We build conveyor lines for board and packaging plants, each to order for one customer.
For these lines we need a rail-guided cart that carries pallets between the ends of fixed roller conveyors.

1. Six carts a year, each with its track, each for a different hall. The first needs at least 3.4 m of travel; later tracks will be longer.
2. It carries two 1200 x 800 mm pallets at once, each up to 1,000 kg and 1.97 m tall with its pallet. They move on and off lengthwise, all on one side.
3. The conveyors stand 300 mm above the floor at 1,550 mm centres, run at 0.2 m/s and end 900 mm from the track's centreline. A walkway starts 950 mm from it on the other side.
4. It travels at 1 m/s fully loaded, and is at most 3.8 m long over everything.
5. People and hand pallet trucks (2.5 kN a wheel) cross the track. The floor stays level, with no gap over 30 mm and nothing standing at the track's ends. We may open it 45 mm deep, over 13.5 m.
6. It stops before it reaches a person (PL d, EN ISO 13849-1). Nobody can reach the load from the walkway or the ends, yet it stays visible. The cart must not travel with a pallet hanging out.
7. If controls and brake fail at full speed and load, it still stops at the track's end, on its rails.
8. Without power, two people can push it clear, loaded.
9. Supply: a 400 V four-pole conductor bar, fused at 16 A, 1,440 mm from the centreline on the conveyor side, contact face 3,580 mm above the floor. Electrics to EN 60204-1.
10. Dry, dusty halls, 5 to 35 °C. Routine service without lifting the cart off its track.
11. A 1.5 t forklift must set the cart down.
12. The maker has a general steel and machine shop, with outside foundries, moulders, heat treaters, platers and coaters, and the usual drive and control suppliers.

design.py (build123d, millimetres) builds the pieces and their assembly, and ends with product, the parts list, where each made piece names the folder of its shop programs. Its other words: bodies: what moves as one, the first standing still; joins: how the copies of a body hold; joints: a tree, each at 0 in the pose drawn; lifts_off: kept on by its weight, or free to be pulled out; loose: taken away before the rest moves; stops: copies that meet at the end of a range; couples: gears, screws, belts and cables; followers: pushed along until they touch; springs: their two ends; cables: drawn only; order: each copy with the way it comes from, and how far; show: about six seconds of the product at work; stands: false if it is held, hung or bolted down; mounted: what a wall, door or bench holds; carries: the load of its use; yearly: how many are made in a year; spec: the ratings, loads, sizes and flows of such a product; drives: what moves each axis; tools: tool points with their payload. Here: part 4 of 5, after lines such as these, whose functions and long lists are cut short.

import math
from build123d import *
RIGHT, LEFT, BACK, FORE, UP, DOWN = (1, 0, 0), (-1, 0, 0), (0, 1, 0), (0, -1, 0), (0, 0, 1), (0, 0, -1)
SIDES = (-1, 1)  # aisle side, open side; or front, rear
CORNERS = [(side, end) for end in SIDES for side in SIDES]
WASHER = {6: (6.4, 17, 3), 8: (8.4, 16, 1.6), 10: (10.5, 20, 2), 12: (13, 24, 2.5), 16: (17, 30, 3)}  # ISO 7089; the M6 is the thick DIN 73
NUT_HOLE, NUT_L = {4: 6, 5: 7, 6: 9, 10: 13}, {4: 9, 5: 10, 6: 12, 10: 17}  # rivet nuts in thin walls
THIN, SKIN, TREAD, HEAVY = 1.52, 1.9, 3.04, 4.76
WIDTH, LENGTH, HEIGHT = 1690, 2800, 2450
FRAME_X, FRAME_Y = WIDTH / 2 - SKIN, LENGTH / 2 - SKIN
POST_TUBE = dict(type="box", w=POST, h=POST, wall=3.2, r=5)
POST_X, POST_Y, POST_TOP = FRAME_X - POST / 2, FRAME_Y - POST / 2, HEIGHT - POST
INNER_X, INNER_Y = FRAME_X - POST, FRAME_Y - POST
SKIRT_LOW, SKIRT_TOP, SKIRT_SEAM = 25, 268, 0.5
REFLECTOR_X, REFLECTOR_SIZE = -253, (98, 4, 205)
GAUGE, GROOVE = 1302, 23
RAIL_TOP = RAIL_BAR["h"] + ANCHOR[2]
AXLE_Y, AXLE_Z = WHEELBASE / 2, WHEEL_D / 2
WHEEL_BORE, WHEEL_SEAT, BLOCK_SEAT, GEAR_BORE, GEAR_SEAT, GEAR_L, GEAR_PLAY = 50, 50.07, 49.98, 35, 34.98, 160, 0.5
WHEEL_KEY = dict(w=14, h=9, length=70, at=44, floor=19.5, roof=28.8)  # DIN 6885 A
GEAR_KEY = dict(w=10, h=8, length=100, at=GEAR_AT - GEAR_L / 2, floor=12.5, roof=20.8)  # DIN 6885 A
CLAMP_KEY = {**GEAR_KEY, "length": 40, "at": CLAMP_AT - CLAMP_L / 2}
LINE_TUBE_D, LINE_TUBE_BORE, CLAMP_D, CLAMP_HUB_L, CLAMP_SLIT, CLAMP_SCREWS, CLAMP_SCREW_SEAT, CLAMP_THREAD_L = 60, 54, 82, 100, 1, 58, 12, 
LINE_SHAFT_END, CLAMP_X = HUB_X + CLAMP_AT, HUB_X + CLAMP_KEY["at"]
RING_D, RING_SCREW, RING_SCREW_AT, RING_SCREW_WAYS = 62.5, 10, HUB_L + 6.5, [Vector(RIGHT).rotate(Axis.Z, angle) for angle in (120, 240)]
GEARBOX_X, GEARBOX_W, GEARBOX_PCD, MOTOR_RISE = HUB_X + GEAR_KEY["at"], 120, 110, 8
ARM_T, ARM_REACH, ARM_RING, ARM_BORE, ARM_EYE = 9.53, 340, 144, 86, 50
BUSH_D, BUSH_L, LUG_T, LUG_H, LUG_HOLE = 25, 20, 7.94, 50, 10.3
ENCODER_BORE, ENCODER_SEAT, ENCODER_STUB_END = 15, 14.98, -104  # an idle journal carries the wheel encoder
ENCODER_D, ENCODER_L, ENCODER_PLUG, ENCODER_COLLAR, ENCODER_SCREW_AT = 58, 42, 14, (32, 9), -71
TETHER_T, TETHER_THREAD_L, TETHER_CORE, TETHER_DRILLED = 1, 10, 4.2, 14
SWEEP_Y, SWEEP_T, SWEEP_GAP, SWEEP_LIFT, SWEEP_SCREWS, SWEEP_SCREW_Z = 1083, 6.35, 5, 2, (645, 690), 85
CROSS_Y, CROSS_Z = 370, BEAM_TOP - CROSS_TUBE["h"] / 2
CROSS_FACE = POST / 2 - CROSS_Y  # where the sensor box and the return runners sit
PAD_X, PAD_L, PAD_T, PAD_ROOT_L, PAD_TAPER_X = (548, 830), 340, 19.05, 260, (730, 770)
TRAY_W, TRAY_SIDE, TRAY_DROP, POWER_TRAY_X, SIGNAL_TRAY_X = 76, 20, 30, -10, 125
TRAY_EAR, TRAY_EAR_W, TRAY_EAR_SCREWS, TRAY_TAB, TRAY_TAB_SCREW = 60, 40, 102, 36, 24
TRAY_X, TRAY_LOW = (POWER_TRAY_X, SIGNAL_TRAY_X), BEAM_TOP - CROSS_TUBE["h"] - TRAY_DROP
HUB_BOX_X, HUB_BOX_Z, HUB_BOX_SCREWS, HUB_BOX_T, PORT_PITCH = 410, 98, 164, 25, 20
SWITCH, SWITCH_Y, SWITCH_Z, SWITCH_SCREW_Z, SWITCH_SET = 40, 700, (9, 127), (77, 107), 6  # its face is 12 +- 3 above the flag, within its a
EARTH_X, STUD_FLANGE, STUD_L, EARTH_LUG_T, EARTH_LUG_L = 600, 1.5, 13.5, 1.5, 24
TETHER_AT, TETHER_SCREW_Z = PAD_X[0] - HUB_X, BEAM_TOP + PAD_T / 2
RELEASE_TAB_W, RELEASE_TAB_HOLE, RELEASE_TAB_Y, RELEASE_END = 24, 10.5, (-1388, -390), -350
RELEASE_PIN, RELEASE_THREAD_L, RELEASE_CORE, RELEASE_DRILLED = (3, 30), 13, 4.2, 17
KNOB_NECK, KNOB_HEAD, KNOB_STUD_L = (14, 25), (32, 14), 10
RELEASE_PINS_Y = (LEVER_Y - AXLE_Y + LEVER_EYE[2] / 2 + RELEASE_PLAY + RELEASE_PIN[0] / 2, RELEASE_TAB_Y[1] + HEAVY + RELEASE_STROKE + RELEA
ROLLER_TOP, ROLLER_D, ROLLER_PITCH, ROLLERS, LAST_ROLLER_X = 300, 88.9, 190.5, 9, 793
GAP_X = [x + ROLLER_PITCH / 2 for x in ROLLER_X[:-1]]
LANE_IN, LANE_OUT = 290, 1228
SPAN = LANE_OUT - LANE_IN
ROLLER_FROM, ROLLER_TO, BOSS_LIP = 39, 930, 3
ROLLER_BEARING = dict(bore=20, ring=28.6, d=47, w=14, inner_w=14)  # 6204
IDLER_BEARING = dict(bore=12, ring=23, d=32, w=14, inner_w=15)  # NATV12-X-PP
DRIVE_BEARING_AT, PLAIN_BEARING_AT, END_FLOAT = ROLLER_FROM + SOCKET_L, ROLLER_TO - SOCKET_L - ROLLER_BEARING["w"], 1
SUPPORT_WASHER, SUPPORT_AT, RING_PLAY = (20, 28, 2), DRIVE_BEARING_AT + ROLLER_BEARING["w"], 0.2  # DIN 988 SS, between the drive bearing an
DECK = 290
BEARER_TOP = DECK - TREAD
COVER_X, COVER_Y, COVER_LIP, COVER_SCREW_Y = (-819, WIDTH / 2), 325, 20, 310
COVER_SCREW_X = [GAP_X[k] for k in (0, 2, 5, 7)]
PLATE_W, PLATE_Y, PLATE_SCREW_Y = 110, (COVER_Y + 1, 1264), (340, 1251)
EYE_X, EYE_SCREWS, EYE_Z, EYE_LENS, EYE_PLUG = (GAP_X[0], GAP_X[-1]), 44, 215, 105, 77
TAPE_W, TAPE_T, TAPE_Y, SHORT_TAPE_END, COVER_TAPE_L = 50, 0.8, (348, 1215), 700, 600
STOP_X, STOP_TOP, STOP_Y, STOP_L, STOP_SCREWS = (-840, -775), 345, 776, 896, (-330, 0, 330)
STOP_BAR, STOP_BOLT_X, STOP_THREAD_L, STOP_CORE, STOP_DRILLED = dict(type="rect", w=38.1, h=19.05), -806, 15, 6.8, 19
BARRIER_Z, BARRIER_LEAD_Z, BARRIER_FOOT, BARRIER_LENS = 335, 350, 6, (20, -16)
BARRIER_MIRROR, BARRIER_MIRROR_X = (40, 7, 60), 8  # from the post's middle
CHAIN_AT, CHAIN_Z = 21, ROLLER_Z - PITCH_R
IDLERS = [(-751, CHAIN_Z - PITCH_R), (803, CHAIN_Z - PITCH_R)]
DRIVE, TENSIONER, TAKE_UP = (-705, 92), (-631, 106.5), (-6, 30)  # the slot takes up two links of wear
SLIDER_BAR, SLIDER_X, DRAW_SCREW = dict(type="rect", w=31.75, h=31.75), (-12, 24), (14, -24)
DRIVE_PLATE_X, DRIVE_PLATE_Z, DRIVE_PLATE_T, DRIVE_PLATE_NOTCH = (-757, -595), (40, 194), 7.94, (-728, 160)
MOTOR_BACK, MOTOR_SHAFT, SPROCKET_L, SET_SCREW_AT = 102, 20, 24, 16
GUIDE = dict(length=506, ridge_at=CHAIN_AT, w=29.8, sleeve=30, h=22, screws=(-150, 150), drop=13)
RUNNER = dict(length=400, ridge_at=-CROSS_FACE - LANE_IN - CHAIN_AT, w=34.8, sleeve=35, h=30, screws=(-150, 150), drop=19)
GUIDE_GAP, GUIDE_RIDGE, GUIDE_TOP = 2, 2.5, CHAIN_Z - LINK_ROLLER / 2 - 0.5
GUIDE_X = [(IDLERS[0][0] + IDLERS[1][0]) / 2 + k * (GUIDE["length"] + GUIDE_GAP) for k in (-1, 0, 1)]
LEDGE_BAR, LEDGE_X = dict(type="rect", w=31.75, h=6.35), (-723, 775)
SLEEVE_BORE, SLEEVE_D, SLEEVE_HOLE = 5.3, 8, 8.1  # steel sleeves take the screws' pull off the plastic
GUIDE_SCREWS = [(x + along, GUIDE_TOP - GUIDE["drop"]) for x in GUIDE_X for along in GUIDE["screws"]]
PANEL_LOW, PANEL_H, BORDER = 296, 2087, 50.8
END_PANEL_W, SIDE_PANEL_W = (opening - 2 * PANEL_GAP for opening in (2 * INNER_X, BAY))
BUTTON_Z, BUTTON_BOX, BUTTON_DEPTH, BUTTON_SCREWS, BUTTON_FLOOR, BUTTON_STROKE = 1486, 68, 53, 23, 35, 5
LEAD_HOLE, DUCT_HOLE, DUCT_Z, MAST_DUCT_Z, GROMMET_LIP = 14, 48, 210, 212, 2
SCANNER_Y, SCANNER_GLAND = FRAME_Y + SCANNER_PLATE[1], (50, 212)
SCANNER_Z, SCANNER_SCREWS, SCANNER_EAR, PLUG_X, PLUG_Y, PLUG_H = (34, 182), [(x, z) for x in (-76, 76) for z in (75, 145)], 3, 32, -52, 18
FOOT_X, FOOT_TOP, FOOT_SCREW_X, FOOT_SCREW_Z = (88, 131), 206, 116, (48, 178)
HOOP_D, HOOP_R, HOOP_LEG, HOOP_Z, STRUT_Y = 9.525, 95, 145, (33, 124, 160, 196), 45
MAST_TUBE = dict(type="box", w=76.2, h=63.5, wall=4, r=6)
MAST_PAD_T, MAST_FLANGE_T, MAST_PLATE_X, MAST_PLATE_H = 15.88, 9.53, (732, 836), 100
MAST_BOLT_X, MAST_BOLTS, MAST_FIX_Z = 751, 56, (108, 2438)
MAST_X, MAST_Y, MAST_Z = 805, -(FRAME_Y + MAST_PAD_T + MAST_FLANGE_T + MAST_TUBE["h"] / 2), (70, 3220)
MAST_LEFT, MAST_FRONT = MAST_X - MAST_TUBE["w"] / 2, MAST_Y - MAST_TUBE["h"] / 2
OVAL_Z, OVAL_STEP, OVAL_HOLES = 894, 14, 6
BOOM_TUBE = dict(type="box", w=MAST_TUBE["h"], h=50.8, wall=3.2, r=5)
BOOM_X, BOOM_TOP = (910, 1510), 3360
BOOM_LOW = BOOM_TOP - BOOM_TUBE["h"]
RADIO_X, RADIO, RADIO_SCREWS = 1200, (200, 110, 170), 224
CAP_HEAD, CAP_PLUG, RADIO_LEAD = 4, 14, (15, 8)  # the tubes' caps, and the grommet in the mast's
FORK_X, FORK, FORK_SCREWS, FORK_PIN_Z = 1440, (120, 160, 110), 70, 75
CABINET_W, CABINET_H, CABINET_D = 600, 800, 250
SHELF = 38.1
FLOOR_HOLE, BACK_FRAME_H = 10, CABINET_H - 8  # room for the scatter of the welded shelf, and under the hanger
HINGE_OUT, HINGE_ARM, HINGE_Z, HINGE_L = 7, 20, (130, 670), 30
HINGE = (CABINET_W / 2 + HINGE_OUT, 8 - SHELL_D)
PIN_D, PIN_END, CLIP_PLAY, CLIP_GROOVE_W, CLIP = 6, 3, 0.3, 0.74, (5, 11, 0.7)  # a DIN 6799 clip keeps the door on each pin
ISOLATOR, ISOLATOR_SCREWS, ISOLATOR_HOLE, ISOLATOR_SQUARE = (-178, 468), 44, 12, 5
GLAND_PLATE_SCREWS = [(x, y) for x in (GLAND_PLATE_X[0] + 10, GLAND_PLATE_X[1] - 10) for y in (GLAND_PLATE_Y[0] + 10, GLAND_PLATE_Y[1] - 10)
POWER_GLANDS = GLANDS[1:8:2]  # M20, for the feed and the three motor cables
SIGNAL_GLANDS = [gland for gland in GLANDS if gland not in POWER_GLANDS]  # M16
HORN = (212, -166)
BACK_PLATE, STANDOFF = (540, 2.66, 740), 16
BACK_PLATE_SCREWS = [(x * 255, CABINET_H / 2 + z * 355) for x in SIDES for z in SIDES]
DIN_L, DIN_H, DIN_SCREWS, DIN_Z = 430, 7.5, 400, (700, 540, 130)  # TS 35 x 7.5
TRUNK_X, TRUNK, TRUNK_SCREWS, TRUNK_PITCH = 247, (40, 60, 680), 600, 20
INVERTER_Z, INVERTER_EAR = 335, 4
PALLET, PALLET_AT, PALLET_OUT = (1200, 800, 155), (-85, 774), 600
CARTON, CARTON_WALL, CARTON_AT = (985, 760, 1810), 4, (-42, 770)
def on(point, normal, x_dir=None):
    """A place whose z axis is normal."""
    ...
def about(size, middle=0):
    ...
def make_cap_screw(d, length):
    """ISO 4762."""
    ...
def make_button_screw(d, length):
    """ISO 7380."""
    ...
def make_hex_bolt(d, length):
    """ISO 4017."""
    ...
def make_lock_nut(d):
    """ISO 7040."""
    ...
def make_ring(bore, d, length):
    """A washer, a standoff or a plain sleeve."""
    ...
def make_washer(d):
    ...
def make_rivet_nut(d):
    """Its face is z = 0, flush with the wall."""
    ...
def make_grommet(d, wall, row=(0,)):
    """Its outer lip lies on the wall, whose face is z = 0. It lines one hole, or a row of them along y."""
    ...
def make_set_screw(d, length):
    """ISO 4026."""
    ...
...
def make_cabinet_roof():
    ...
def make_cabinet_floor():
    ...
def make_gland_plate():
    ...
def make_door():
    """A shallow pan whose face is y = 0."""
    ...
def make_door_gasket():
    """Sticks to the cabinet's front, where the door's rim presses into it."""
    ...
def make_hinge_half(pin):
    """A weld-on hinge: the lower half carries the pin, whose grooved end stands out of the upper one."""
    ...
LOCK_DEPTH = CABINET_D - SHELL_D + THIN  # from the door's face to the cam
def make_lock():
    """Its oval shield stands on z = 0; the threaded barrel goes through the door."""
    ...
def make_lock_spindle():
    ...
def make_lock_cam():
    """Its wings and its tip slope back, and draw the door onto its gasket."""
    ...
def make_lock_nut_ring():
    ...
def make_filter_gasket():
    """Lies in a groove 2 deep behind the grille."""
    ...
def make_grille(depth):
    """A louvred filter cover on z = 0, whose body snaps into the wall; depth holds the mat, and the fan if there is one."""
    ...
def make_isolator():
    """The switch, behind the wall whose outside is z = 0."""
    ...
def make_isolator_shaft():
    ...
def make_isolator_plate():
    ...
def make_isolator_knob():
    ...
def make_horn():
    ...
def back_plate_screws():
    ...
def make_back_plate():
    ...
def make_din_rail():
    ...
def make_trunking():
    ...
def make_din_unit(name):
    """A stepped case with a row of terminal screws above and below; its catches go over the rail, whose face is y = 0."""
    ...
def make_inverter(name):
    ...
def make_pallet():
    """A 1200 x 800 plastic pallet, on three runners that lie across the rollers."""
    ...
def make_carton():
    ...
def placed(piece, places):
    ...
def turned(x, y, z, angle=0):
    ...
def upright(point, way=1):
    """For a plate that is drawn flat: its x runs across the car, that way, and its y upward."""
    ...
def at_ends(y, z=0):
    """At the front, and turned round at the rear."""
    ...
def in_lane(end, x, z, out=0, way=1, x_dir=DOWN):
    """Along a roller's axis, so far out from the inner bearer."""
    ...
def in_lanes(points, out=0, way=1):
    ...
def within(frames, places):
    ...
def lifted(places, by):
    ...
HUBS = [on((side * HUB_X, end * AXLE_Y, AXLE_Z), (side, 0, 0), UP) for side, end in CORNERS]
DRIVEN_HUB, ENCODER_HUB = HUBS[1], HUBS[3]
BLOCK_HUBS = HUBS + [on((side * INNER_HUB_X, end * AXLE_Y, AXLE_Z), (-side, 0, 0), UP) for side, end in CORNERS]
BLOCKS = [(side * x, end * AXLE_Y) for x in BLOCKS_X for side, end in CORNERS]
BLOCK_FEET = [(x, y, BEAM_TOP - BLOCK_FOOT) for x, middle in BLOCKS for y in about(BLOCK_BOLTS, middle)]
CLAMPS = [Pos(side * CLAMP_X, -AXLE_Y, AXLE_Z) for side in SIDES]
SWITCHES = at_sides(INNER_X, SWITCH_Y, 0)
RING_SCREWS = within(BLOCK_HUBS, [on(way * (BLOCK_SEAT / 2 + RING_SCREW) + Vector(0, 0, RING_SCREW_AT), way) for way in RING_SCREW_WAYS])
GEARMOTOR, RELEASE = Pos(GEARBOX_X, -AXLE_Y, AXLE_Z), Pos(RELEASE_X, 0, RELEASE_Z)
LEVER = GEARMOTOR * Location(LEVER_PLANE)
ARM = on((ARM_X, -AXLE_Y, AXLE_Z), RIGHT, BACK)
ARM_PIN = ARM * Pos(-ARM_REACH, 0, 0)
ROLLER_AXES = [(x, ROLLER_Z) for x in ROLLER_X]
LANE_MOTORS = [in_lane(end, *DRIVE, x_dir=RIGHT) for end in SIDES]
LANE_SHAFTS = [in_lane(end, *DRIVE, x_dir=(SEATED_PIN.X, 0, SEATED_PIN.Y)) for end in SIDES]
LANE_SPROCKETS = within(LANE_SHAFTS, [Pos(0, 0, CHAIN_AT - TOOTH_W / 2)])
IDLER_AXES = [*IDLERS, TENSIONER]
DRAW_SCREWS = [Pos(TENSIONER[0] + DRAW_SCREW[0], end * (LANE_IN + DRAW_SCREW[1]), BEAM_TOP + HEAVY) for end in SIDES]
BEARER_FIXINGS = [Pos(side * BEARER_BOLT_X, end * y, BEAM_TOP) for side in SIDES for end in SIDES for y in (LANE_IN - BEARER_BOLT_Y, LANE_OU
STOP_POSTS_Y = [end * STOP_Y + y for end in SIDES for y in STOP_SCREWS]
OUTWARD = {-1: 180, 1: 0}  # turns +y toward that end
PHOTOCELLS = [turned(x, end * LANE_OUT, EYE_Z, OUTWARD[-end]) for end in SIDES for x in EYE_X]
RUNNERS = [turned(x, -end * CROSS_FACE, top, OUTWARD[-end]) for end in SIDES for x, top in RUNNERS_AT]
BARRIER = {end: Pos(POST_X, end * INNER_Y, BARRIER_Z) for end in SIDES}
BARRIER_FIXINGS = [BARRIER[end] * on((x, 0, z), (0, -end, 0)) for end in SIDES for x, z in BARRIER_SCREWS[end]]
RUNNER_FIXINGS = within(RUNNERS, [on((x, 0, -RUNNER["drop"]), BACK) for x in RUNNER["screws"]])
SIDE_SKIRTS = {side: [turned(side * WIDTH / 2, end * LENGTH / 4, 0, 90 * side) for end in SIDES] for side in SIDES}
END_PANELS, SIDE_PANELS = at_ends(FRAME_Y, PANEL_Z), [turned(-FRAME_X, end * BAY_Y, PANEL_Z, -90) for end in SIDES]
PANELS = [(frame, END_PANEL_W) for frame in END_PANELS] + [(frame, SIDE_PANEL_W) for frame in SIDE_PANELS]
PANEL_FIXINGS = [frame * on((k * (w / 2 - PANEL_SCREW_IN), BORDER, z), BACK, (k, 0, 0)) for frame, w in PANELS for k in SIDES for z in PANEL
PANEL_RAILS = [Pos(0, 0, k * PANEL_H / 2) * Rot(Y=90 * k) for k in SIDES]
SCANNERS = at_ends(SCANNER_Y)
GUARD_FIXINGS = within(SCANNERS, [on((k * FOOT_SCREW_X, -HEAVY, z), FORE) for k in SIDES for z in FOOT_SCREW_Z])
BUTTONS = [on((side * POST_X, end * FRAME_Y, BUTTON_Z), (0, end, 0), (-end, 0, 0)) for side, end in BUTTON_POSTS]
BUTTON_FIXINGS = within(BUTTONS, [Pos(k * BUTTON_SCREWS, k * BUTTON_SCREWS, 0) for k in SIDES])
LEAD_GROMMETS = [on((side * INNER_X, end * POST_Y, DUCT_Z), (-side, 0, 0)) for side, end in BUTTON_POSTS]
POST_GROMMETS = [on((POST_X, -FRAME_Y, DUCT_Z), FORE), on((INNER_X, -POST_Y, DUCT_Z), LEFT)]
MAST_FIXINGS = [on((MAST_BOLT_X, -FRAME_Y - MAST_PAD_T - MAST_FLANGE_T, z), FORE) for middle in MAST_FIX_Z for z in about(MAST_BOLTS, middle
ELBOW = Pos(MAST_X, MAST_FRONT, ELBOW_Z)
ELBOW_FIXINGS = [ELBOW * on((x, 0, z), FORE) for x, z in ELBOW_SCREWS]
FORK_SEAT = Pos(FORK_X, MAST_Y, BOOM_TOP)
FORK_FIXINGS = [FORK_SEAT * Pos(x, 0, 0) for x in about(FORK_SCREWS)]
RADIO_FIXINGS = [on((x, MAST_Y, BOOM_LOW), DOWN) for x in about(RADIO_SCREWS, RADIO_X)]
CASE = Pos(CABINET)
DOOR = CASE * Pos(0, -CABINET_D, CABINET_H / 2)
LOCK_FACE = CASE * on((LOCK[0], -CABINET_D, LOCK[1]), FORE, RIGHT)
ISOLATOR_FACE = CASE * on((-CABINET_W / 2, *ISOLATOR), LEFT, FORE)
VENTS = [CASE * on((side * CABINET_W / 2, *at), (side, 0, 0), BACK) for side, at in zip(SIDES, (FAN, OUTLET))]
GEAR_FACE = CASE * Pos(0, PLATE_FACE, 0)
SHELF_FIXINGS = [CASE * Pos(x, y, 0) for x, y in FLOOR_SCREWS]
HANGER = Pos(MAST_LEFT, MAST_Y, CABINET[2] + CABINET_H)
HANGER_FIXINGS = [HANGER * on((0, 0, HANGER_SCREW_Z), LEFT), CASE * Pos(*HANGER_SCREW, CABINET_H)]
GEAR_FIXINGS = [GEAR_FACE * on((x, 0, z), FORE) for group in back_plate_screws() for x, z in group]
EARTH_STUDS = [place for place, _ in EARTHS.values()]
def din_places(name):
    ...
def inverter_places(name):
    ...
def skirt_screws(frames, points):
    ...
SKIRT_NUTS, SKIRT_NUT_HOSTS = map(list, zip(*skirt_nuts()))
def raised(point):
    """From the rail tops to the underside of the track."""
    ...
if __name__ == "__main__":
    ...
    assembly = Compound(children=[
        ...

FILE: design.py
        ARM_PIN * Pos(0, 0, (BUSH_L + LUG_T) / 2) * make_torque_lug(),  # Torque lug-1
        *placed(make_mast_pad(), [upright((MAST_BOLT_X, -FRAME_Y, z)) for z in MAST_FIX_Z]),  # Mast pad
        *placed(make_scanner_plate(), SCANNERS),  # Scanner plate
        *placed(make_grommet(LEAD_HOLE, POST_TUBE["wall"]), LEAD_GROMMETS),  # Lead grommet
        *placed(make_grommet(DUCT_HOLE, POST_TUBE["wall"]), POST_GROMMETS),  # Post grommet

        *placed(make_journal(True), HUBS[:2]),  # Drive journal
        *placed(make_journal(False), HUBS[2:]),  # Journal
        *placed(make_wheel(), HUBS),  # Wheel
        *placed(make_key(WHEEL_KEY), HUBS),  # Wheel key
        DRIVEN_HUB * make_key(GEAR_KEY),  # Gearbox key-1
        *placed(make_key(CLAMP_KEY), HUBS[:2]),  # Line shaft key
        Pos(0, -AXLE_Y, AXLE_Z) * make_line_shaft(),  # Line shaft-1
        *placed(make_line_shaft_cap(), CLAMPS),  # Line shaft cap
        *placed(make_cap_screw(10, 30), within(CLAMPS, [Pos(0, y, CLAMP_SCREW_SEAT) for y in about(CLAMP_SCREWS)])),  # Line shaft screw
        *placed(make_block_ring(), BLOCK_HUBS),  # Pillow block ring
        *placed(make_set_screw(RING_SCREW, RING_SCREW), RING_SCREWS),  # Ring set screw
        *placed(make_pillow_block(), [Pos(x, y, AXLE_Z) for x, y in BLOCKS]),  # Pillow block
        *placed(make_washer(16), [on(foot, DOWN) for foot in BLOCK_FEET]),  # Block washer
        *placed(make_hex_bolt(16, 40), [on(foot, DOWN) * Pos(0, 0, WASHER[16][2]) for foot in BLOCK_FEET]),  # Block bolt
        GEARMOTOR * make_travel_gearmotor(),  # Travel gearmotor-1
        DRIVEN_HUB * make_hollow_shaft(),  # Travel hollow shaft-1
        LEVER * make_brake_lever(),  # Brake lever-1
        RELEASE * make_release_rod(),  # Release rod-1
        *placed(make_spring_pin(*RELEASE_PIN), [RELEASE * on((-RELEASE_PIN[1] / 2, y, 0), RIGHT, DOWN) for y in RELEASE_PINS_Y]),  # Release pin
        RELEASE * on((0, RELEASE_TAB_Y[0], 0), FORE) * make_release_knob(),  # Release knob-1
        ENCODER_HUB * make_wheel_encoder(),  # Wheel encoder-1
        ENCODER_HUB * make_encoder_hub(),  # Encoder hub-1

        ENCODER_HUB * on((-ENCODER_SEAT / 2 - 8, 0, ENCODER_SCREW_AT), LEFT) * make_set_screw(4, 8),  # Encoder set screw-1
        on((PAD_X[0] - TETHER_T, AXLE_Y, TETHER_SCREW_Z), LEFT) * make_button_screw(5, 8),  # Tether screw-1
        ARM * make_torque_arm(),  # Torque arm-1
        *placed(make_cap_screw(10, 25), [ARM * on((x, y, -ARM_T / 2), DOWN) for x, y in GEARBOX_SCREWS]),  # Torque arm screw
        ARM_PIN * make_arm_bush(),  # Torque arm bush-1
        ARM_PIN * on((0, 0, -BUSH_L / 2), DOWN) * make_hex_bolt(10, 45),  # Torque arm bolt-1
        ARM_PIN * Pos(0, 0, BUSH_L / 2 + LUG_T) * make_lock_nut(10),  # Torque arm nut-1
        *placed(make_sweep(), [upright((side * GAUGE / 2, end * (SWEEP_Y + SWEEP_T / 2), 0), side) for side, end in CORNERS]),  # Rail sweep
        *placed(make_cap_screw(8, 16), [on((side * x, end * (SWEEP_Y + SWEEP_T), SWEEP_SCREW_Z), (0, end, 0)) for side, end in CORNERS for x in SWEEP_SCREWS]),  # Sweep screw
        *placed(make_cable_tray(), [turned(x, 0, TRAY_LOW, OUTWARD[end]) for end in SIDES for x in TRAY_X]),  # Cable tray
        *placed(make_button_screw(5, 8), [on((x, end * CROSS_Y, TRAY_LOW + TRAY_DROP - SKIN), DOWN) for end in SIDES for tray in TRAY_X for x in about(TRAY_EAR_SCREWS, tray)]),  # Tray ear screw
        *placed(make_button_screw(5, 8), [on((x, end * (INNER_Y - SKIN), TRAY_LOW + TRAY_TAB_SCREW), (0, -end, 0)) for end in SIDES for x in TRAY_X]),  # Tray tab screw
        *placed(make_track_switch(), SWITCHES),  # Track switch
        Pos(HUB_BOX_X, CROSS_FACE, HUB_BOX_Z) * make_sensor_box(),  # Sensor box-1
        *placed(make_cap_screw(5, 25), within(SWITCHES, [on((0, 20, z), BACK) for z in SWITCH_SCREW_Z])),  # Sensor screw
        *placed(make_cap_screw(5, 25), [on((x, CROSS_FACE + 20, HUB_BOX_Z), BACK) for x in about(HUB_BOX_SCREWS, HUB_BOX_X)]),  # Sensor screw
        *placed(make_earth_stud(), EARTH_STUDS),  # Earth stud
        *placed(make_earth_lug(), lifted(EARTH_STUDS, STUD_FLANGE)),  # Earth lug
        *placed(make_lock_nut(6), lifted(EARTH_STUDS, STUD_FLANGE + EARTH_LUG_T)),  # Earth nut

        Pos(0, -LANE_IN, 0) * make_inner_bearer(-1),  # Front inner bearer-1
        Pos(0, LANE_IN, 0) * make_inner_bearer(1),  # Rear inner bearer-1
        Pos(0, -LANE_OUT, 0) * make_outer_bearer(-1),  # Front outer bearer-1
        Pos(0, LANE_OUT, 0) * make_outer_bearer(1),  # Rear outer bearer-1
        *placed(make_rivet_nut(10), BEARER_FIXINGS),  # Bearer rivet nut
        *placed(make_washer(10), lifted(BEARER_FIXINGS, HEAVY)),  # Bearer washer
        *placed(make_cap_screw(10, 20), lifted(BEARER_FIXINGS, HEAVY + WASHER[10][2])),  # Bearer screw
        *placed(make_roller_tube(), in_lanes(ROLLER_AXES)),  # Roller tube
        *placed(make_sprocket_boss(), in_lanes(ROLLER_AXES, ROLLER_FROM)),  # Sprocket boss
        *placed(make_plain_boss(), in_lanes(ROLLER_AXES, ROLLER_FROM) + in_lanes(ROLLER_AXES, ROLLER_TO, -1)),  # Plain boss
        *placed(make_roller_shaft(), in_lanes(ROLLER_AXES)),  # Roller shaft
        *placed(make_inner_ring(ROLLER_BEARING), in_lanes(ROLLER_AXES, DRIVE_BEARING_AT) + in_lanes(ROLLER_AXES, PLAIN_BEARING_AT)),  # Roller inner ring
        *placed(make_outer_ring(ROLLER_BEARING), in_lanes(ROLLER_AXES, DRIVE_BEARING_AT) + in_lanes(ROLLER_AXES, PLAIN_BEARING_AT)),  # Roller outer ring
        *placed(make_ring(*SUPPORT_WASHER), in_lanes(ROLLER_AXES, SUPPORT_AT)),  # Support washer
        *placed(make_roller_spacer(LONG_SPACER), in_lanes(ROLLER_AXES)),  # Long spacer
        *placed(make_roller_spacer(SHORT_SPACER), in_lanes(ROLLER_AXES, SPAN, -1)),  # Short spacer
        *placed(make_cap_screw(12, 25), in_lanes(ROLLER_AXES, -HEAVY, -1) + in_lanes(ROLLER_AXES, SPAN + HEAVY)),  # Roller screw
        *placed(make_drive_plate(), [upright((0, end * (LANE_IN + DRIVE_PLATE_T / 2), 0)) for end in SIDES]),  # Drive plate
        *placed(make_idler_pad(), [upright((x, end * (LANE_IN - HEAVY - PAD_T / 2), z)) for end in SIDES for x, z in IDLERS]),  # Idler pad
        *placed(make_guide_ledge(), [Pos(0, end * (LANE_IN + LEDGE_BAR["w"] / 2), GUIDE_TOP - GUIDE["h"] - LEDGE_BAR["h"] / 2) for end in SIDES]),  # Guide ledge
        *placed(make_lane_gearmotor(), LANE_MOTORS),  # Lane gearmotor
        *placed(make_lane_motor_shaft(), LANE_SHAFTS),  # Lane motor shaft
        *placed(make_button_screw(6, 20), within(LANE_MOTORS, [Pos(x, y, DRIVE_PLATE_T) for x, y in MOTOR_SCREWS])),  # Lane motor screw
        *placed(make_drive_sprocket(), LANE_SPROCKETS),  # Drive sprocket
        *placed(make_set_screw(6, 8), within(LANE_SPROCKETS, [on((0, MOTOR_SHAFT / 2 + 8, SET_SCREW_AT), BACK)])),  # Sprocket set screw
        *placed(make_idler(), in_lanes(IDLER_AXES, CHAIN_AT)),  # Idler
        *placed(make_inner_ring(IDLER_BEARING), in_lanes(IDLER_AXES, IDLER_SPACER)),  # Idler inner ring
        *placed(make_outer_ring(IDLER_BEARING), in_lanes(IDLER_AXES, CHAIN_AT - IDLER_BEARING["w"] / 2)),  # Idler outer ring
        *placed(make_idler_spacer(IDLER_SPACER), in_lanes(IDLERS)),  # Idler spacer
        *placed(make_idler_spacer(IDLER_SPACER - DRIVE_PLATE_T), in_lanes([TENSIONER], DRIVE_PLATE_T)),  # Tensioner spacer
        *placed(make_hex_bolt(12, 50), in_lanes(IDLERS, IDLER_SPACER + IDLER_BEARING["inner_w"])),  # Idler bolt
        *placed(make_cap_screw(12, 50), in_lanes([TENSIONER], IDLER_SPACER + IDLER_BEARING["inner_w"])),  # Tensioner screw
        *placed(make_tension_block(), [in_lane(end, *TENSIONER, -SLIDER_BAR["w"] / 2, x_dir=RIGHT) for end in SIDES]),  # Tension block
        *placed(make_cap_screw(8, 50), DRAW_SCREWS),  # Draw screw
        *placed(make_chain(), [upright((0, end * (LANE_IN + CHAIN_AT), 0)) for end in SIDES]),  # Chain
        *placed(make_chain_guide(GUIDE), [turned(x, end * LANE_IN, GUIDE_TOP, OUTWARD[end]) for end in SIDES for x in GUIDE_X]),  # Chain guide
        *placed(make_ring(SLEEVE_BORE, SLEEVE_D, GUIDE["sleeve"]), in_lanes(GUIDE_SCREWS)),  # Guide sleeve
        *placed(make_button_screw(5, 35), in_lanes(GUIDE_SCREWS, GUIDE["sleeve"])),  # Guide screw
        *placed(make_chain_guide(RUNNER), RUNNERS),  # Return runner
        *placed(make_ring(SLEEVE_BORE, SLEEVE_D, RUNNER["sleeve"]), RUNNER_FIXINGS),  # Runner sleeve
        *placed(make_button_screw(5, 40), lifted(RUNNER_FIXINGS, RUNNER["sleeve"])),  # Runner screw
        *placed(make_photocell(), PHOTOCELLS),  # Photocell
        *placed(make_button_screw(5, 8), within(PHOTOCELLS, [on((x, 2, 0), BACK) for x in about(EYE_SCREWS)])),  # Photocell screw
        BARRIER[-1] * make_light_barrier(),  # Light barrier-1
        BARRIER[1] * make_barrier_reflector(),  # Barrier reflector-1
        *placed(make_rivet_nut(4), BARRIER_FIXINGS),  # Barrier rivet nut
        *placed(make_button_screw(4, 16), lifted(BARRIER_FIXINGS[:2], BARRIER_FOOT) + lifted(BARRIER_FIXINGS[2:], BARRIER_MIRROR[1])),  # Barrier screw

        *placed(make_infill_plate(False), [turned(x, 0, DECK, OUTWARD[end]) for end in SIDES for x in GAP_X[1:-1]]),  # Infill plate
        *placed(make_infill_plate(True), [turned(x, 0, DECK, OUTWARD[end]) for end in SIDES for x in EYE_X]),  # Slotted plate
        Pos(0, 0, DECK) * make_centre_cover(),  # Centre cover-1
        *placed(make_cover_rib(), [Location((x, 0, BEARER_TOP), (180, 0, 90)) for x in GAP_X]),  # Cover rib
        *placed(make_button_screw(5, 8), [Pos(x, end * y, DECK) for end in SIDES for x in GAP_X for y in PLATE_SCREW_Y]),  # Deck screw
        *placed(make_button_screw(5, 8), [Pos(x, end * COVER_SCREW_Y, DECK) for end in SIDES for x in COVER_SCREW_X]),  # Deck screw
        *placed(make_grip_strip(TAPE_Y[1] - TAPE_Y[0]), [Pos(x, end * sum(TAPE_Y) / 2, DECK) for end in SIDES for x in GAP_X[1:-1]]),  # Long grip strip
        *placed(make_grip_strip(SHORT_TAPE_END - TAPE_Y[0]), [Pos(x, end * (TAPE_Y[0] + SHORT_TAPE_END) / 2, DECK) for end in SIDES for x in EYE_X]),  # Short grip strip
        *placed(make_grip_strip(COVER_TAPE_L), [Pos(x, 0, DECK) for x in GAP_X]),  # Cover grip strip
        *placed(make_load_stop(), [Pos(STOP_BOLT_X, end * STOP_Y, SKIRT_TOP) for end in SIDES]),  # Load stop
        *placed(make_hex_bolt(8, 16), [Pos(STOP_BOLT_X, y, SKIRT_TOP + HEAVY) for y in STOP_POSTS_Y]),  # Load stop screw

        at_ends(LENGTH / 2)[0] * make_end_skirt(True),  # Front skirt-1
        at_ends(LENGTH / 2)[1] * make_end_skirt(False),  # Rear skirt-1
        *placed(make_side_skirt(True), SIDE_SKIRTS[-1]),  # Aisle skirt
        *placed(make_side_skirt(False), SIDE_SKIRTS[1]),  # Open side skirt
        *placed(make_rivet_nut(5), SKIRT_NUTS),  # Skirt rivet nut
        *placed(make_button_screw(5, 12), skirt_screws(at_ends(LENGTH / 2)[:1], end_skirt_screws(True)) + skirt_screws(at_ends(LENGTH / 2)[1:], end_skirt_screws(False))),  # End skirt screw
        *placed(make_button_screw(5, 12), skirt_screws(SIDE_SKIRTS[-1], side_skirt_screws(True)) + skirt_screws(SIDE_SKIRTS[1], side_skirt_screws(False))),  # Side skirt screw
        *placed(make_reflector(), within(at_ends(LENGTH / 2), [Pos(REFLECTOR_X, 0, SKIRT_TOP)])),  # Reflector

        *placed(make_panel_bar(PANEL_H), [frame * Pos(k * w / 2, 0, 0) * Rot(Y=90 + 90 * k) for frame, w in PANELS for k in SIDES]),  # Panel stile
        *placed(make_panel_bar(END_PANEL_W), within(END_PANELS, PANEL_RAILS)),  # End panel rail
        *placed(make_panel_bar(SIDE_PANEL_W), within(SIDE_PANELS, PANEL_RAILS)),  # Side panel rail
        *placed(make_panel_strip(END_PANEL_W), within(END_PANELS, [Pos(0, 0, -PANEL_H / 2)])),  # End panel strip
        *placed(make_panel_strip(SIDE_PANEL_W), within(SIDE_PANELS, [Pos(0, 0, -PANEL_H / 2)])),  # Side panel strip
        *placed(make_mesh(END_PANEL_W), END_PANELS),  # End mesh
        *placed(make_mesh(SIDE_PANEL_W), SIDE_PANELS),  # Side mesh
        *placed(make_panel_lug(), PANEL_FIXINGS),  # Panel lug
        *placed(make_cap_screw(8, 16), lifted(PANEL_FIXINGS, HEAVY)),  # Panel screw

        *placed(make_scanner(), SCANNERS),  # Scanner
        *placed(make_scanner_window(), SCANNERS),  # Scanner window
        *placed(make_scanner_mount(), SCANNERS),  # Scanner mount
        *placed(make_cap_screw(5, 10), within(SCANNERS, [on((x, -SCANNER_EAR, z), FORE) for x, z in SCANNER_SCREWS])),  # Scanner screw
        *placed(make_gland(), within(SCANNERS, [on((SCANNER_GLAND[0], 0, SCANNER_GLAND[1]), FORE)])),  # Scanner gland
        *placed(make_guard_foot(), within(SCANNERS, [upright((k * FOOT_SCREW_X, -HEAVY / 2, 0), k) for k in SIDES])),  # Guard foot
        *placed(make_guard_hoop(), within(SCANNERS, [Pos(0, -HEAVY, z) for z in HOOP_Z])),  # Guard hoop
        *placed(make_guard_strut(), within(SCANNERS, [Pos(k * HOOP_R, -STRUT_Y, 0) for k in SIDES])),  # Guard strut
        *placed(make_guard_nose(), within(SCANNERS, [on((0, -HEAVY - HOOP_LEG - HOOP_R, 0), LEFT, FORE)])),  # Guard nose
        *placed(make_washer(8), GUARD_FIXINGS),  # Guard washer
        *placed(make_hex_bolt(8, 16), lifted(GUARD_FIXINGS, WASHER[8][2])),  # Guard bolt
        *placed(make_button_box(), BUTTONS),  # Stop button box
        *placed(make_button_head(), lifted(BUTTONS, BUTTON_DEPTH)),  # Stop button
        *placed(make_rivet_nut(4), BUTTON_FIXINGS),  # Button rivet nut
        *placed(make_cap_screw(4, 45), lifted(BUTTON_FIXINGS, BUTTON_FLOOR)),  # Button screw

        Pos(MAST_X, MAST_Y, 0) * make_mast(),  # Mast-1
        *placed(make_mast_flange(), [upright((MAST_BOLT_X, -FRAME_Y - MAST_PAD_T, z)) for z in MAST_FIX_Z]),  # Mast flange
        *placed(make_washer(12), MAST_FIXINGS),  # Mast washer
        *placed(make_cap_screw(12, 25), lifted(MAST_FIXINGS, WASHER[12][2])),  # Mast screw
        on((POST_X, MAST_Y + MAST_TUBE["h"] / 2, MAST_DUCT_Z), BACK) * make_grommet(DUCT_HOLE, MAST_TUBE["wall"]),  # Mast grommet-1
        on((MAST_LEFT, MAST_Y, OVAL_Z), LEFT, FORE) * make_grommet(DUCT_HOLE, MAST_TUBE["wall"], [z - OVAL_Z for z in oval_steps()]),  # Oval grommet-1
        Pos(0, MAST_Y, BOOM_TOP - BOOM_TUBE["h"] / 2) * make_boom(),  # Boom-1
        *placed(make_gusset(), [upright((0, y, 0)) for y in about(MAST_TUBE["h"] + HEAVY, MAST_Y)]),  # Gusset
        CASE * turned(0, SHELF / 2 - CABINET_D, -SHELF / 2) * make_shelf_bar("front"),  # Shelf front bar-1
        *placed(make_shelf_bar("rear"), [CASE * turned(0, SHELF / 2, -SHELF / 2, 180), CASE * on((0, SHELF / 2, BACK_FRAME_H - SHELF / 2), FORE, LEFT)]),  # Shelf rear bar
        CASE * turned(SHELF_X, 0, -SHELF / 2, -90) * make_shelf_bar("left"),  # Shelf left bar-1
        CASE * turned(-SHELF_X, 0, -SHELF / 2, 90) * make_shelf_bar("right"),  # Shelf right bar-1
        CASE * on((SHELF_X, SHELF / 2, 0), BACK, UP) * make_shelf_bar("left upright"),  # Shelf left upright-1
        CASE * on((-SHELF_X, SHELF / 2, 0), BACK, UP) * make_shelf_bar("right upright"),  # Shelf right upright-1
        Pos(MAST_X, MAST_Y, MAST_Z[1]) * make_tube_cap(MAST_TUBE, RADIO_LEAD),  # Mast cap-1
        *placed(make_tube_cap(BOOM_TUBE), [on((x, MAST_Y, BOOM_TOP - BOOM_TUBE["h"] / 2), way, BACK) for x, way in zip(BOOM_X, (LEFT, RIGHT))]),  # Boom cap
        FORK_SEAT * make_fork(),  # Collector fork-1
        *placed(make_rivet_nut(6), FORK_FIXINGS + RADIO_FIXINGS),  # Boom rivet nut
        *placed(make_cap_screw(6, 16), lifted(FORK_FIXINGS, HEAVY)),  # Fork screw
        *placed(make_cap_screw(8, 16), [FORK_SEAT * on((x, k * FORK[1] / 2, FORK_PIN_Z), (0, k, 0)) for k in SIDES for x in about(FORK_SCREWS)]),  # Collector screw
        FORK_SEAT * Pos(0, 0, FORK_PIN_Z) * make_collector_springs(),  # Collector carrier-1
        FORK_SEAT * Pos(0, 0, FORK_PIN_Z) * make_collector(),  # Collector trolley-1
        Pos(RADIO_X, MAST_Y, BOOM_LOW) * make_radio_box(),  # Radio box-1
        *placed(make_cap_screw(6, 16), lifted(RADIO_FIXINGS, 3)),  # Radio screw
        ELBOW * make_elbow(),  # Conduit elbow-1
        *placed(make_rivet_nut(5), ELBOW_FIXINGS),  # Elbow rivet nut
        *placed(make_button_screw(5, 16), lifted(ELBOW_FIXINGS, 6)),  # Elbow screw

        CASE * make_cabinet_shell(),  # Cabinet shell-1
        CASE * Pos(0, 0, CABINET_H) * make_cabinet_roof(),  # Cabinet roof-1
        CASE * make_cabinet_floor(),  # Cabinet floor-1
        *placed(make_rivet_nut(6), SHELF_FIXINGS),  # Shelf rivet nut
        *placed(make_washer(6), lifted(SHELF_FIXINGS, THIN)),  # Cabinet washer
        *placed(make_cap_screw(6, 16), lifted(SHELF_FIXINGS, THIN + WASHER[6][2])),  # Cabinet screw
        HANGER * make_hanger(),  # Cabinet hanger-1
        *placed(make_rivet_nut(6), HANGER_FIXINGS),  # Hanger rivet nut
        *placed(make_washer(6), lifted(HANGER_FIXINGS, HEAVY)),  # Hanger washer
        *placed(make_cap_screw(6, 20), lifted(HANGER_FIXINGS, HEAVY + WASHER[6][2])),  # Hanger screw
        CASE * make_gland_plate(),  # Gland plate-1
        *placed(make_button_screw(5, 8), [CASE * Pos(x, y, THIN) for x, y in GLAND_PLATE_SCREWS]),  # Gland plate screw
        *placed(make_gland(), [CASE * on((x, y, -HEAVY), DOWN) for x, y in SIGNAL_GLANDS]),  # Cabinet gland
        *placed(make_power_gland(), [CASE * on((x, y, -HEAVY), DOWN) for x, y in POWER_GLANDS]),  # Power gland
        CASE * on((*HORN, -HEAVY), DOWN, LEFT) * make_horn(),  # Horn-1
        DOOR * make_door(),  # Door-1
        DOOR * make_door_gasket(),  # Door gasket-1

        *placed(make_hinge_half(True), [CASE * Pos(*HINGE, z) for z in HINGE_Z]),  # Hinge pin
        *placed(make_hinge_half(False), [CASE * Pos(*HINGE, z) for z in HINGE_Z]),  # Hinge socket
        *placed(make_hinge_clip(), [CASE * Pos(*HINGE, z + HINGE_L + CLIP_PLAY) for z in HINGE_Z]),  # Hinge clip
        LOCK_FACE * make_lock(),  # Lock-1
        LOCK_FACE * make_lock_spindle(),  # Lock spindle-1
        LOCK_FACE * on((0, 0, -THIN), DOWN) * make_lock_nut_ring(),  # Lock nut-1
        LOCK_FACE * Pos(0, 0, -LOCK_DEPTH) * make_lock_cam(),  # Lock cam-1
        LOCK_FACE * on((0, 0, -LOCK_DEPTH - 4), DOWN) * make_button_screw(6, 10),  # Cam screw-1
        VENTS[0] * make_grille(60),  # Filter fan-1
        VENTS[1] * make_grille(20),  # Outlet filter-1
        *placed(make_filter_gasket(), VENTS),  # Filter gasket
        ISOLATOR_FACE * make_isolator(),  # Isolator-1
        ISOLATOR_FACE * make_isolator_shaft(),  # Isolator shaft-1
        ISOLATOR_FACE * make_isolator_plate(),  # Isolator plate-1
        ISOLATOR_FACE * make_isolator_knob(),  # Isolator knob-1
        *placed(make_button_screw(4, 16), [ISOLATOR_FACE * Pos(0, y, 6) for y in about(ISOLATOR_SCREWS)]),  # Isolator screw
        *placed(make_ring(6, 8.7, STANDOFF), [CASE * on((x, 0, z), FORE) for x, z in BACK_PLATE_SCREWS]),  # Standoff
        GEAR_FACE * make_back_plate(),  # Back plate-1
        *placed(make_cap_screw(6, 12), [GEAR_FACE * on((x, 0, z), FORE) for x, z in BACK_PLATE_SCREWS]),  # Back plate screw
        *placed(make_din_rail(), [GEAR_FACE * Pos(0, 0, z) for z in DIN_Z]),  # DIN rail
        *placed(make_trunking(), [GEAR_FACE * Pos(x * TRUNK_X, 0, CABINET_H / 2) for x in SIDES]),  # Trunking
        *placed(make_rivet_nut(5), GEAR_FIXINGS),  # Switchgear rivet nut
        *placed(make_button_screw(5, 12), [GEAR_FACE * on((x, -t, z), FORE) for t, group in zip((1, 1.5, INVERTER_EAR), back_plate_screws()) for x, z in group]),  # Switchgear screw
        *placed(make_din_unit("Main breaker"), din_places("Main breaker")),  # Main breaker
        *placed(make_din_unit("Motor breaker"), din_places("Motor breaker")),  # Motor breaker
        *placed(make_din_unit("Control breaker"), din_places("Control breaker")),  # Control breaker
        *placed(make_din_unit("Brake breaker"), din_places("Brake breaker")),  # Brake breaker
        *placed(make_din_unit("Power supply"), din_places("Power supply")),  # Power supply
        *placed(make_din_unit("Ethernet switch"), din_places("Ethernet switch")),  # Ethernet switch
        *placed(make_din_unit("Contactor"), din_places("Contactor")),  # Contactor
        *placed(make_din_unit("Brake contactor"), din_places("Brake contactor")),  # Brake contactor
        *placed(make_din_unit("Brake relay"), din_places("Brake relay")),  # Brake relay
        *placed(make_din_unit("Safety controller"), din_places("Safety controller")),  # Safety controller
        *placed(make_din_unit("PLC"), din_places("PLC")),  # PLC
        *placed(make_din_unit("Circuit protector"), din_places("Circuit protector")),  # Circuit protector
        *placed(make_din_unit("Terminal strip"), din_places("Terminal strip")),  # Terminal strip
        *placed(make_inverter("Travel inverter"), inverter_places("Travel inverter")),  # Travel inverter
        *placed(make_inverter("Lane inverter"), inverter_places("Lane inverter")),  # Lane inverter
        *placed(make_inverter("Braking resistor"), inverter_places("Braking resistor")),  # Braking resistor

        Pos(*PALLET_AT, ROLLER_TOP) * make_pallet(),  # Pallet-1
        Pos(*CARTON_AT, ROLLER_TOP + PALLET[2]) * make_carton(),  # Carton-1
    ])
    assembly.location = Pos(0, 0, RAIL_TOP)


# ---------------------------------------------------------------- the product
GREY, LIGHT_GREY, YELLOW, ZINC = "#a9adaf paint", "#c2c6c5 paint", "#e8920e paint", "zinc steel"
S235, S355, C45, CRMO, DC01 = "mild steel S235", "structural steel S355", "steel C45", "alloy steel 42CrMo4", "steel DC01"
ALL_ROLLERS = range(1, 2 * ROLLERS + 1)
LANE_NAMES = ("front", "rear")


def c(name, *numbers):
    """The names of those copies."""
    return [f"{name}-{k}" for k in numbers]


def upto(name, last, first=1):
    return c(name, *range(first, last + 1))


def ones(*names):
    return [f"{name}-1" for name in names]


def share(name, each, k):
    """The k-th lot of so many copies, counted from 0."""
    return upto(name, each * (k + 1), each * k + 1)


def made(material, finish, *names):
    return {name: {"folder": name.lower().replace(" ", "_").replace("-", "_"), "material": material, "finish": finish} for name in names}


def unit(what, finish, grams, *names, **more):
    return {name: {"bought": what, "finish": finish, "grams": grams, **more} for name in names}


def thread(d, pitch, start, end, male=False):
    return {"male": male, "d": d, "pitch": pitch, "from": list(start), "to": list(end)}


def pairs(how, these, those):
    """Joins copy by copy; a single copy on either side is joined to all of the other."""
    count = max(len(these), len(those))
    return [[a, b, how] for a, b in zip(these * (count // len(these)), those * (count // len(those)))]


def twice(names):
    return [name for name in names for _ in range(2)]


def put(names, way=None, travel=0):
    return {"put": names, "from": list(way), "travel": travel} if way else {"put": names}


def group(name, way, travel, *steps):
    """Built aside, and then brought in."""
    return [{"group": name, "steps": list(steps)}, put([f"@{name}"], way, travel)]


def both(names, ways, travel):
    """The first half of the copies from one way, and the rest from the other."""
    half = len(names) // 2
    return [put(names[:half], ways[0], travel), put(names[half:], ways[1], travel)]


def endwise(name, places, travel):
    """Each copy comes in along its own axis."""
    ways = [tuple(round(v, 4) + 0 for v in Plane(place).z_dir) for place in places]
    return [put([f"{name}-{k}" for k, own in enumerate(ways, 1) if own == way], way, travel) for way in dict.fromkeys(ways)]


def hinge(name, point, axis, **more):
    return {"name": name, "type": "hinge", "on": "car", "moves": name, "at": raised(point), "axis": list(axis), **more}


# Screws are class 8.8 (10.9 through the idlers), and all that have no lock nut go in with medium threadlocker.
STANDARD = {
    "ISO4762 M4x45": ["Button screw"], "ISO4762 M5x10": ["Scanner screw"], "ISO4762 M5x25": ["Sensor screw"],
    "ISO4762 M6x12": ["Back plate screw"], "ISO4762 M6x16": ["Cabinet screw", "Fork screw", "Radio screw"], "ISO4762 M6x20": ["Hanger screw"],
    "ISO4762 M8x16": ["Sweep screw", "Collector screw", "Panel screw"], "ISO4762 M8x50": ["Draw screw"],
    "ISO4762 M10x20": ["Bearer screw"], "ISO4762 M10x25": ["Torque arm screw"], "ISO4762 M10x30": ["Line shaft screw"],
    "ISO4762 M12x25": ["Roller screw", "Mast screw"], "ISO4762 M12x50": ["Tensioner screw"],
    "ISO7380 M4x16": ["Isolator screw", "Barrier screw"], "ISO7380 M5x8": ["Photocell screw", "Deck screw", "Gland plate screw", "Tray ear screw", "Tray tab screw", "Tether screw"],
    "ISO7380 M5x12": ["End skirt screw", "Side skirt screw", "Switchgear screw"], "ISO7380 M5x16": ["Elbow screw"], "ISO7380 M5x35": ["Guide screw"],
    "ISO7380 M5x40": ["Runner screw"], "ISO7380 M6x10": ["Cam screw"], "ISO7380 M6x20": ["Lane motor screw"], "ISO10642 M6x16": ["Buffer screw"],
    "ISO4017 M8x16": ["Guard bolt", "Load stop screw"], "ISO4017 M10x45": ["Torque arm bolt"], "ISO4017 M16x40": ["Block bolt"],
    "ISO7040 M6": ["Earth nut"], "ISO7040 M10": ["Torque arm nut"],
    "ISO7089 M8": ["Guard washer"], "ISO7089 M10": ["Bearer washer"], "ISO7089 M12": ["Mast washer"], "ISO7089 M16": ["Block washer"],
    "ISO4026 M4x8": ["Encoder set screw"], "ISO4026 M6x8": ["Sprocket set screw"], "ISO4026 M10x10": ["Ring set screw"],
    "GLAND M16": ["Scanner gland", "Cabinet gland"], "STANDOFF M6x16": ["Standoff"], "DIN6799 5": ["Hinge clip"],
}
FINISHES = {"Scanner gland": "#cfd1cd plastic", **dict.fromkeys(("End skirt screw", "Side skirt screw", "Mast screw", "Hanger screw", "Guard bolt", "Buffer screw"), ZINC)}
RIVET_NUTS = {  # thread, pitch and grams
    (4, 0.7, 1): ["Button rivet nut", "Barrier rivet nut"], (5, 0.8, 1.5): ["Skirt rivet nut", "Elbow rivet nut", "Switchgear rivet nut"],
    (6, 1, 3): ["Boom rivet nut", "Shelf rivet nut", "Hanger rivet nut"], (10, 1.5, 7): ["Bearer rivet nut"],
}
TRAVEL_UNIT = "helical-bevel geared motor 400 V 2.2 kW, 15:1, hollow shaft 35, brake 20 N m with rectifier and self-returning hand release, safety encoder 1024 lines, IP55"
LANE_UNIT = "right-angle geared motor 400 V 0.37 kW, 32.5:1, flange FT100, shaft 20, brake 2 N m with rectifier and hand release, IP55"
ENCODER_UNIT = "hollow-shaft safety encoder 24 V 1 W, 58 across, bore 15, 1024 lines, PL d, with tether and M12 plug"
SCANNER_UNIT = "safety laser scanner 24 V 8 W, 190 degrees, PL d, with bracket and plugs (Leuze RS4)"
BUTTON_UNIT = "emergency stop button 24 V, 2 NC contacts, in its box"
COLLECTOR_UNIT = "sprung four-pole current collector 400 V 25 A"
IDLER_UNIT = "sealed full-complement needle roller NATV12-X-PP, 12 x 32 x 15, static rating 13 kN"
ROLLER_BEARING_UNIT = "deep-groove ball bearing 6204-2RS, 20 x 47 x 14, sealed on both sides and greased for life"
ISOLATOR_UNIT = "main isolating switch 400 V 25 A, three poles, with terminal shrouds and an earth terminal"
LOCK_UNIT, BLOCK_UNIT = "quarter-turn cabinet lock with oval shield", "pillow block ball bearing UCP210, sealed and greased for life, with set screws"

PIECES = {
    **made(S355, "steel", "Rail", "Run-out rail"),
    **made(S235, "#55585a paint", "Groove angle", "Run-out angle", "Rail anchor", "Slow flag", "End flag"),
    **made(S235, GREY, "Front aisle post", "Front open post", "Rear aisle post", "Rear open post", "Middle post", "Stub post", "Top end rail", "Top side rail",
           "Side beam", "End beam", "Cross member", "End sill", "Front side sill", "Rear side sill", "Stop post", "Bearing pad", "Sweep bracket", "Torque lug",
           "Mast pad", "Scanner plate", "Torque arm", "Front inner bearer", "Rear inner bearer", "Front outer bearer", "Rear outer bearer", "Drive plate", "Idler pad",
           "Mast", "Mast flange", "Boom", "Gusset", "Shelf front bar", "Shelf rear bar", "Shelf left bar", "Shelf right bar", "Cabinet hanger", "Collector fork",
           "Shelf left upright", "Shelf right upright", "Nip guard", "Panel tab", "Guide ledge", "Switch guard", "Release tab"),
    **made(DC01, GREY, "Front skirt", "Rear skirt", "Aisle skirt", "Open side skirt"),
    **made(S235, YELLOW, "Infill plate", "Slotted plate", "Centre cover", "Cover rib", "Load stop", "Panel stile", "End panel rail", "Side panel rail",
           "End panel strip", "Side panel strip", "Panel lug", "Guard foot", "Guard strut", "Guard nose"),
    **made(S355, YELLOW, "Guard hoop"),
    **made(C45, "steel", "Drive journal", "Journal", "Wheel", "Roller shaft"),
    **made(C45, ZINC, "Sprocket boss", "Drive sprocket", "Idler"),
    **made(S235, ZINC, "Roller tube", "Plain boss", "Long spacer", "Short spacer", "Tension block", "Rail sweep", "Gland plate", "Release rod"),
    **made(CRMO, ZINC, "Idler spacer", "Tensioner spacer"),
    **made("HDPE", "#2e6b45 plastic", "Chain guide", "Return runner"),
    **made(DC01, LIGHT_GREY, "Cabinet shell", "Cabinet roof", "Cabinet floor", "Door"),
    **made("galvanised steel DX51D", ZINC, "Back plate", "Cable tray"),
    **made(S235, "#55585a paint", "Buffer base", "Buffer frame", "Buffer lid"),
    **made(S235, ZINC, "Buffer ram"),
    **made(S235, GREY, "Buffer horn"),
    **made("rubber PU", "black rubber", "Buffer pad"),
    **{name: {"bought": size, **({"finish": FINISHES[name]} if name in FINISHES else {})} for size, names in STANDARD.items() for name in names},
    **unit("slotted spring pin ISO 8752 3 x 30", "blackened steel", 1, "Release pin", material="spring steel"),
    **unit("thick washer DIN 7349 6.4 x 17 x 3", ZINC, 4.6, "Cabinet washer", "Hanger washer", material=S235),
    **unit("parallel key DIN 6885 A 14 x 9 x 70", "steel", 66, "Wheel key", material=C45),
    **unit("parallel key DIN 6885 A 10 x 8 x 100", "steel", 61, "Gearbox key", material=C45),
    **unit("parallel key DIN 6885 A 10 x 8 x 40", "steel", 24, "Line shaft key", material=C45),
    **unit("support washer DIN 988 SS 20 x 28 x 2", "steel", 4.7, "Support washer", material="spring steel"),
    **unit("line shaft 764 long, 325 N m, with elastomer couplings and split clamp hubs, bores 35", "aluminium", 4200, "Line shaft", material="aluminium 6061-T6",
           threads=[thread(10, 1.5, (side * CLAMP_X, y, -CLAMP_SLIT / 2), (side * CLAMP_X, y, -CLAMP_THREAD_L)) for side in SIDES for y in about(CLAMP_SCREWS)]),
    **unit("half shell of the line shaft's clamp hub, with keyway", "aluminium", 240, "Line shaft cap", material="aluminium 6061-T6"),
    **unit(BLOCK_UNIT, "#2f5d4a paint", 2200, "Pillow block", material="cast iron"),
    **unit(BLOCK_UNIT, "steel", 500, "Pillow block ring", material="bearing steel 100Cr6",
           threads=[thread(RING_SCREW, 1.5, *(way * d / 2 + Vector(0, 0, RING_SCREW_AT) for d in (WHEEL_BORE, RING_D))) for way in RING_SCREW_WAYS]),
    **unit(IDLER_UNIT, "steel", 30, "Idler inner ring", material="bearing steel 100Cr6"),
    **unit(IDLER_UNIT, "steel", 42, "Idler outer ring", material="bearing steel 100Cr6"),
    **unit(ROLLER_BEARING_UNIT, "steel", 30, "Roller inner ring", material="bearing steel 100Cr6"),
    **unit(ROLLER_BEARING_UNIT, "steel", 80, "Roller outer ring", material="bearing steel 100Cr6"),
    **unit("hexagon bolt ISO 4014 M12 x 50, class 10.9", ZINC, 58, "Idler bolt", material="bolt steel 23MnB4", threads=[thread(12, 1.75, (0, 0, -20), (0, 0, -50), True)]),
    **unit(TRAVEL_UNIT, "#4d6273 paint", 46000, "Travel gearmotor", material="cast iron",
           threads=[thread(10, 1.5, (-GEARBOX_W / 2, y, z), (20 - GEARBOX_W / 2, y, z)) for y, z in GEARBOX_SCREWS]),
    **unit(TRAVEL_UNIT, "steel", 5000, "Travel hollow shaft", material=C45),
    **unit(TRAVEL_UNIT, ZINC, 170, "Brake lever", material=S235),
    **unit("mushroom knob 32 with a steel stud M5 x 10", "black plastic", 20, "Release knob", threads=[thread(5, 0.8, (0, 0, 0), (0, 0, -KNOB_STUD_L), True)]),
    **unit(ENCODER_UNIT, "aluminium", 220, "Wheel encoder"),
    **unit(ENCODER_UNIT, "steel", 80, "Encoder hub", material="stainless steel 304",
           threads=[thread(4, 0.7, *[(-d / 2, 0, ENCODER_SCREW_AT) for d in (ENCODER_BORE, ENCODER_COLLAR[0])])]),
    **unit(LANE_UNIT, "#4d6273 paint", 12000, "Lane gearmotor", material="aluminium A380", threads=[thread(6, 1, (x, y, 0), (x, y, -16)) for x, y in MOTOR_SCREWS]),
    **unit(LANE_UNIT, "steel", 900, "Lane motor shaft", material=C45),
    **unit("bonded rubber bush 10 x 25 x 20 with steel sleeves", "blackened steel", 35, "Torque arm bush", material=S235),
    **unit("steel spacer sleeve 5.3 x 8 x 30", ZINC, 6.5, "Guide sleeve", material=S235),
    **unit("steel spacer sleeve 5.3 x 8 x 35", ZINC, 7.5, "Runner sleeve", material=S235),
    **unit("roller chain 08B-1, 266 links", "blackened steel", 2330, "Chain", material=C45),
    **{name: piece for (d, pitch, grams), names in RIVET_NUTS.items()
       for name, piece in unit(f"knurled steel rivet nut M{d}", ZINC, grams, *names, material=S235, threads=[thread(d, pitch, (0, 0, 0), (0, 0, -NUT_L[d]))]).items()},
    **unit("rubber grommet for a 14 hole", "black rubber", 1, "Lead grommet", material="rubber EPDM"),
    **unit("rubber grommet for a 48 hole", "black rubber", 5, "Post grommet", "Mast grommet", material="rubber EPDM"),
    **unit("rubber edge trim, closed to an oval grommet", "black rubber", 10, "Oval grommet", material="rubber EPDM"),
    **unit("welded steel mesh 10 x 10 x 2, cut to 1537 x 2071", YELLOW, 15100, "End mesh", material=S235),
    **unit("welded steel mesh 10 x 10 x 2, cut to 1281 x 2071", YELLOW, 12500, "Side mesh", material=S235),
    **unit("self-adhesive anti-slip tape, 50 wide", "#6b665f plastic", 30, "Long grip strip", "Short grip strip", "Cover grip strip", material="PVC"),
    **unit("self-adhesive reflector plate for a distance laser", "#6f7372 plastic", 90, "Reflector", material="acrylic"),
    **unit("fail-safe inductive switch 24 V, 40 x 40, flush, range 20, two channels, PL d, M12 plug", "#d86a18 plastic", 220, "Track switch"),
    **unit("retro-reflective photoelectric sensor 24 V, range 5 m, with bracket and M12 plug", "black plastic", 110, "Light barrier"),
    **unit("prism reflector 40 x 60", "#c9c2c4 plastic", 18, "Barrier reflector", material="acrylic"),
    **unit("screened cable gland M20 x 1.5, for cables of 7 to 13", "nickel", 40, "Power gland", material="brass C360", threads=[thread(20, 1.5, (0, 0, 0), (0, 0, -8), True)]),
    **unit("M12 sensor distribution box 24 V, six inputs", "black plastic", 260, "Sensor box"),
    **unit("diffuse photoelectric sensor 24 V with bracket, M12 plug", "#1c4f9c plastic", 130, "Photocell"),
    **unit("copper-plated earthing weld stud M6 x 12, with a wide flange", "copper", 4, "Earth stud", material=S235, threads=[thread(6, 1, (0, 0, STUD_FLANGE), (0, 0, STUD_L), True)]),
    **unit("crimp ring terminal M6, 6 mm2", "steel", 4, "Earth lug", material="copper"),
    **unit(SCANNER_UNIT, "#e2bd18 paint", 1700, "Scanner"),
    **unit(SCANNER_UNIT, "black plastic", 300, "Scanner window"),
    **unit(SCANNER_UNIT, "black paint", 700, "Scanner mount"),
    **unit(BUTTON_UNIT, "#e6c21a plastic", 150, "Stop button box"),
    **unit(BUTTON_UNIT, "#c8282a plastic", 50, "Stop button"),
    **unit(COLLECTOR_UNIT, ZINC, 1100, "Collector carrier", material="spring steel",
           threads=[thread(8, 1.25, (x, k * (FORK[1] / 2 - HEAVY), 0), (x, k * (FORK[1] / 2 - HEAVY - 10), 0)) for k in SIDES for x in about(FORK_SCREWS)]),
    **unit(COLLECTOR_UNIT, "#c9b93a plastic", 800, "Collector trolley"),
    **unit("industrial radio client 24 V 6 W in its box, with aerial", "white plastic", 1400, "Radio box"),
    **unit("flanged conduit elbow, 90 degrees", "black plastic", 70, "Conduit elbow", material="PA6"),
    **unit("signal horn 24 V 4 W", "#9a9d99 plastic", 180, "Horn", threads=[thread(16, 1.5, (0, 0, 0), (0, 0, -8), True)]),
    **unit("self-adhesive foam door gasket 15 x 6", "black rubber", 35, "Door gasket", material="foam"),
    **unit("weld-on hinge 60, half with a grooved pin", LIGHT_GREY, 40, "Hinge pin", material=S235),
    **unit("weld-on hinge 60, socket half", LIGHT_GREY, 30, "Hinge socket", material=S235),
    **unit(LOCK_UNIT, "black plastic", 40, "Lock", threads=[thread(22, 1.5, (0, 0, 0), (0, 0, 0.2 - LOCK_DEPTH), True)]),
    **unit(LOCK_UNIT, "black plastic", 30, "Lock spindle", material="zinc", threads=[thread(6, 1, (0, 0, -LOCK_DEPTH - 3.8), (0, 0, 10.2 - LOCK_DEPTH))]),
    **unit("thin nut M22 x 1.5", ZINC, 10, "Lock nut", material=S235, threads=[thread(22, 1.5, (0, 0, 0), (0, 0, 5))]),
    **unit("winged cam 45 for a quarter-turn lock", ZINC, 30, "Lock cam", material=S235),
    **unit("filter fan 24 V 5 W, 55 m3/h, cut-out 125", "#cfd1cd plastic", 650, "Filter fan", material="ABS V0"),
    **unit("outlet filter, cut-out 125", "#cfd1cd plastic", 200, "Outlet filter", material="ABS V0"),
    **unit("self-adhesive foam gasket 6 x 3 for a 125 cut-out", "black rubber", 3, "Filter gasket", material="foam"),
    **unit("ribbed plastic tube cap 76.2 x 63.5, with a cable grommet", "#8d9294 plastic", 35, "Mast cap", material="LDPE"),
    **unit("ribbed plastic tube cap 63.5 x 50.8", "#8d9294 plastic", 25, "Boom cap", material="LDPE"),
    **unit(ISOLATOR_UNIT, "dark grey plastic", 165, "Isolator", threads=[thread(4, 0.7, (0, y, -THIN), (0, y, -THIN - 12)) for y in about(ISOLATOR_SCREWS)]),
    **unit(ISOLATOR_UNIT, ZINC, 15, "Isolator shaft", material="zinc"),
    **unit("isolator front plate", "#e6c21a plastic", 20, "Isolator plate"),
    **unit("isolator handle, lockable", "#b8232b plastic", 25, "Isolator knob"),
    **unit("DIN rail TS 35 x 7.5", ZINC, 150, "DIN rail", material=S235),
    **unit("slotted wiring trunking 40 x 60", "#8d9294 plastic", 170, "Trunking", material="PVC"),
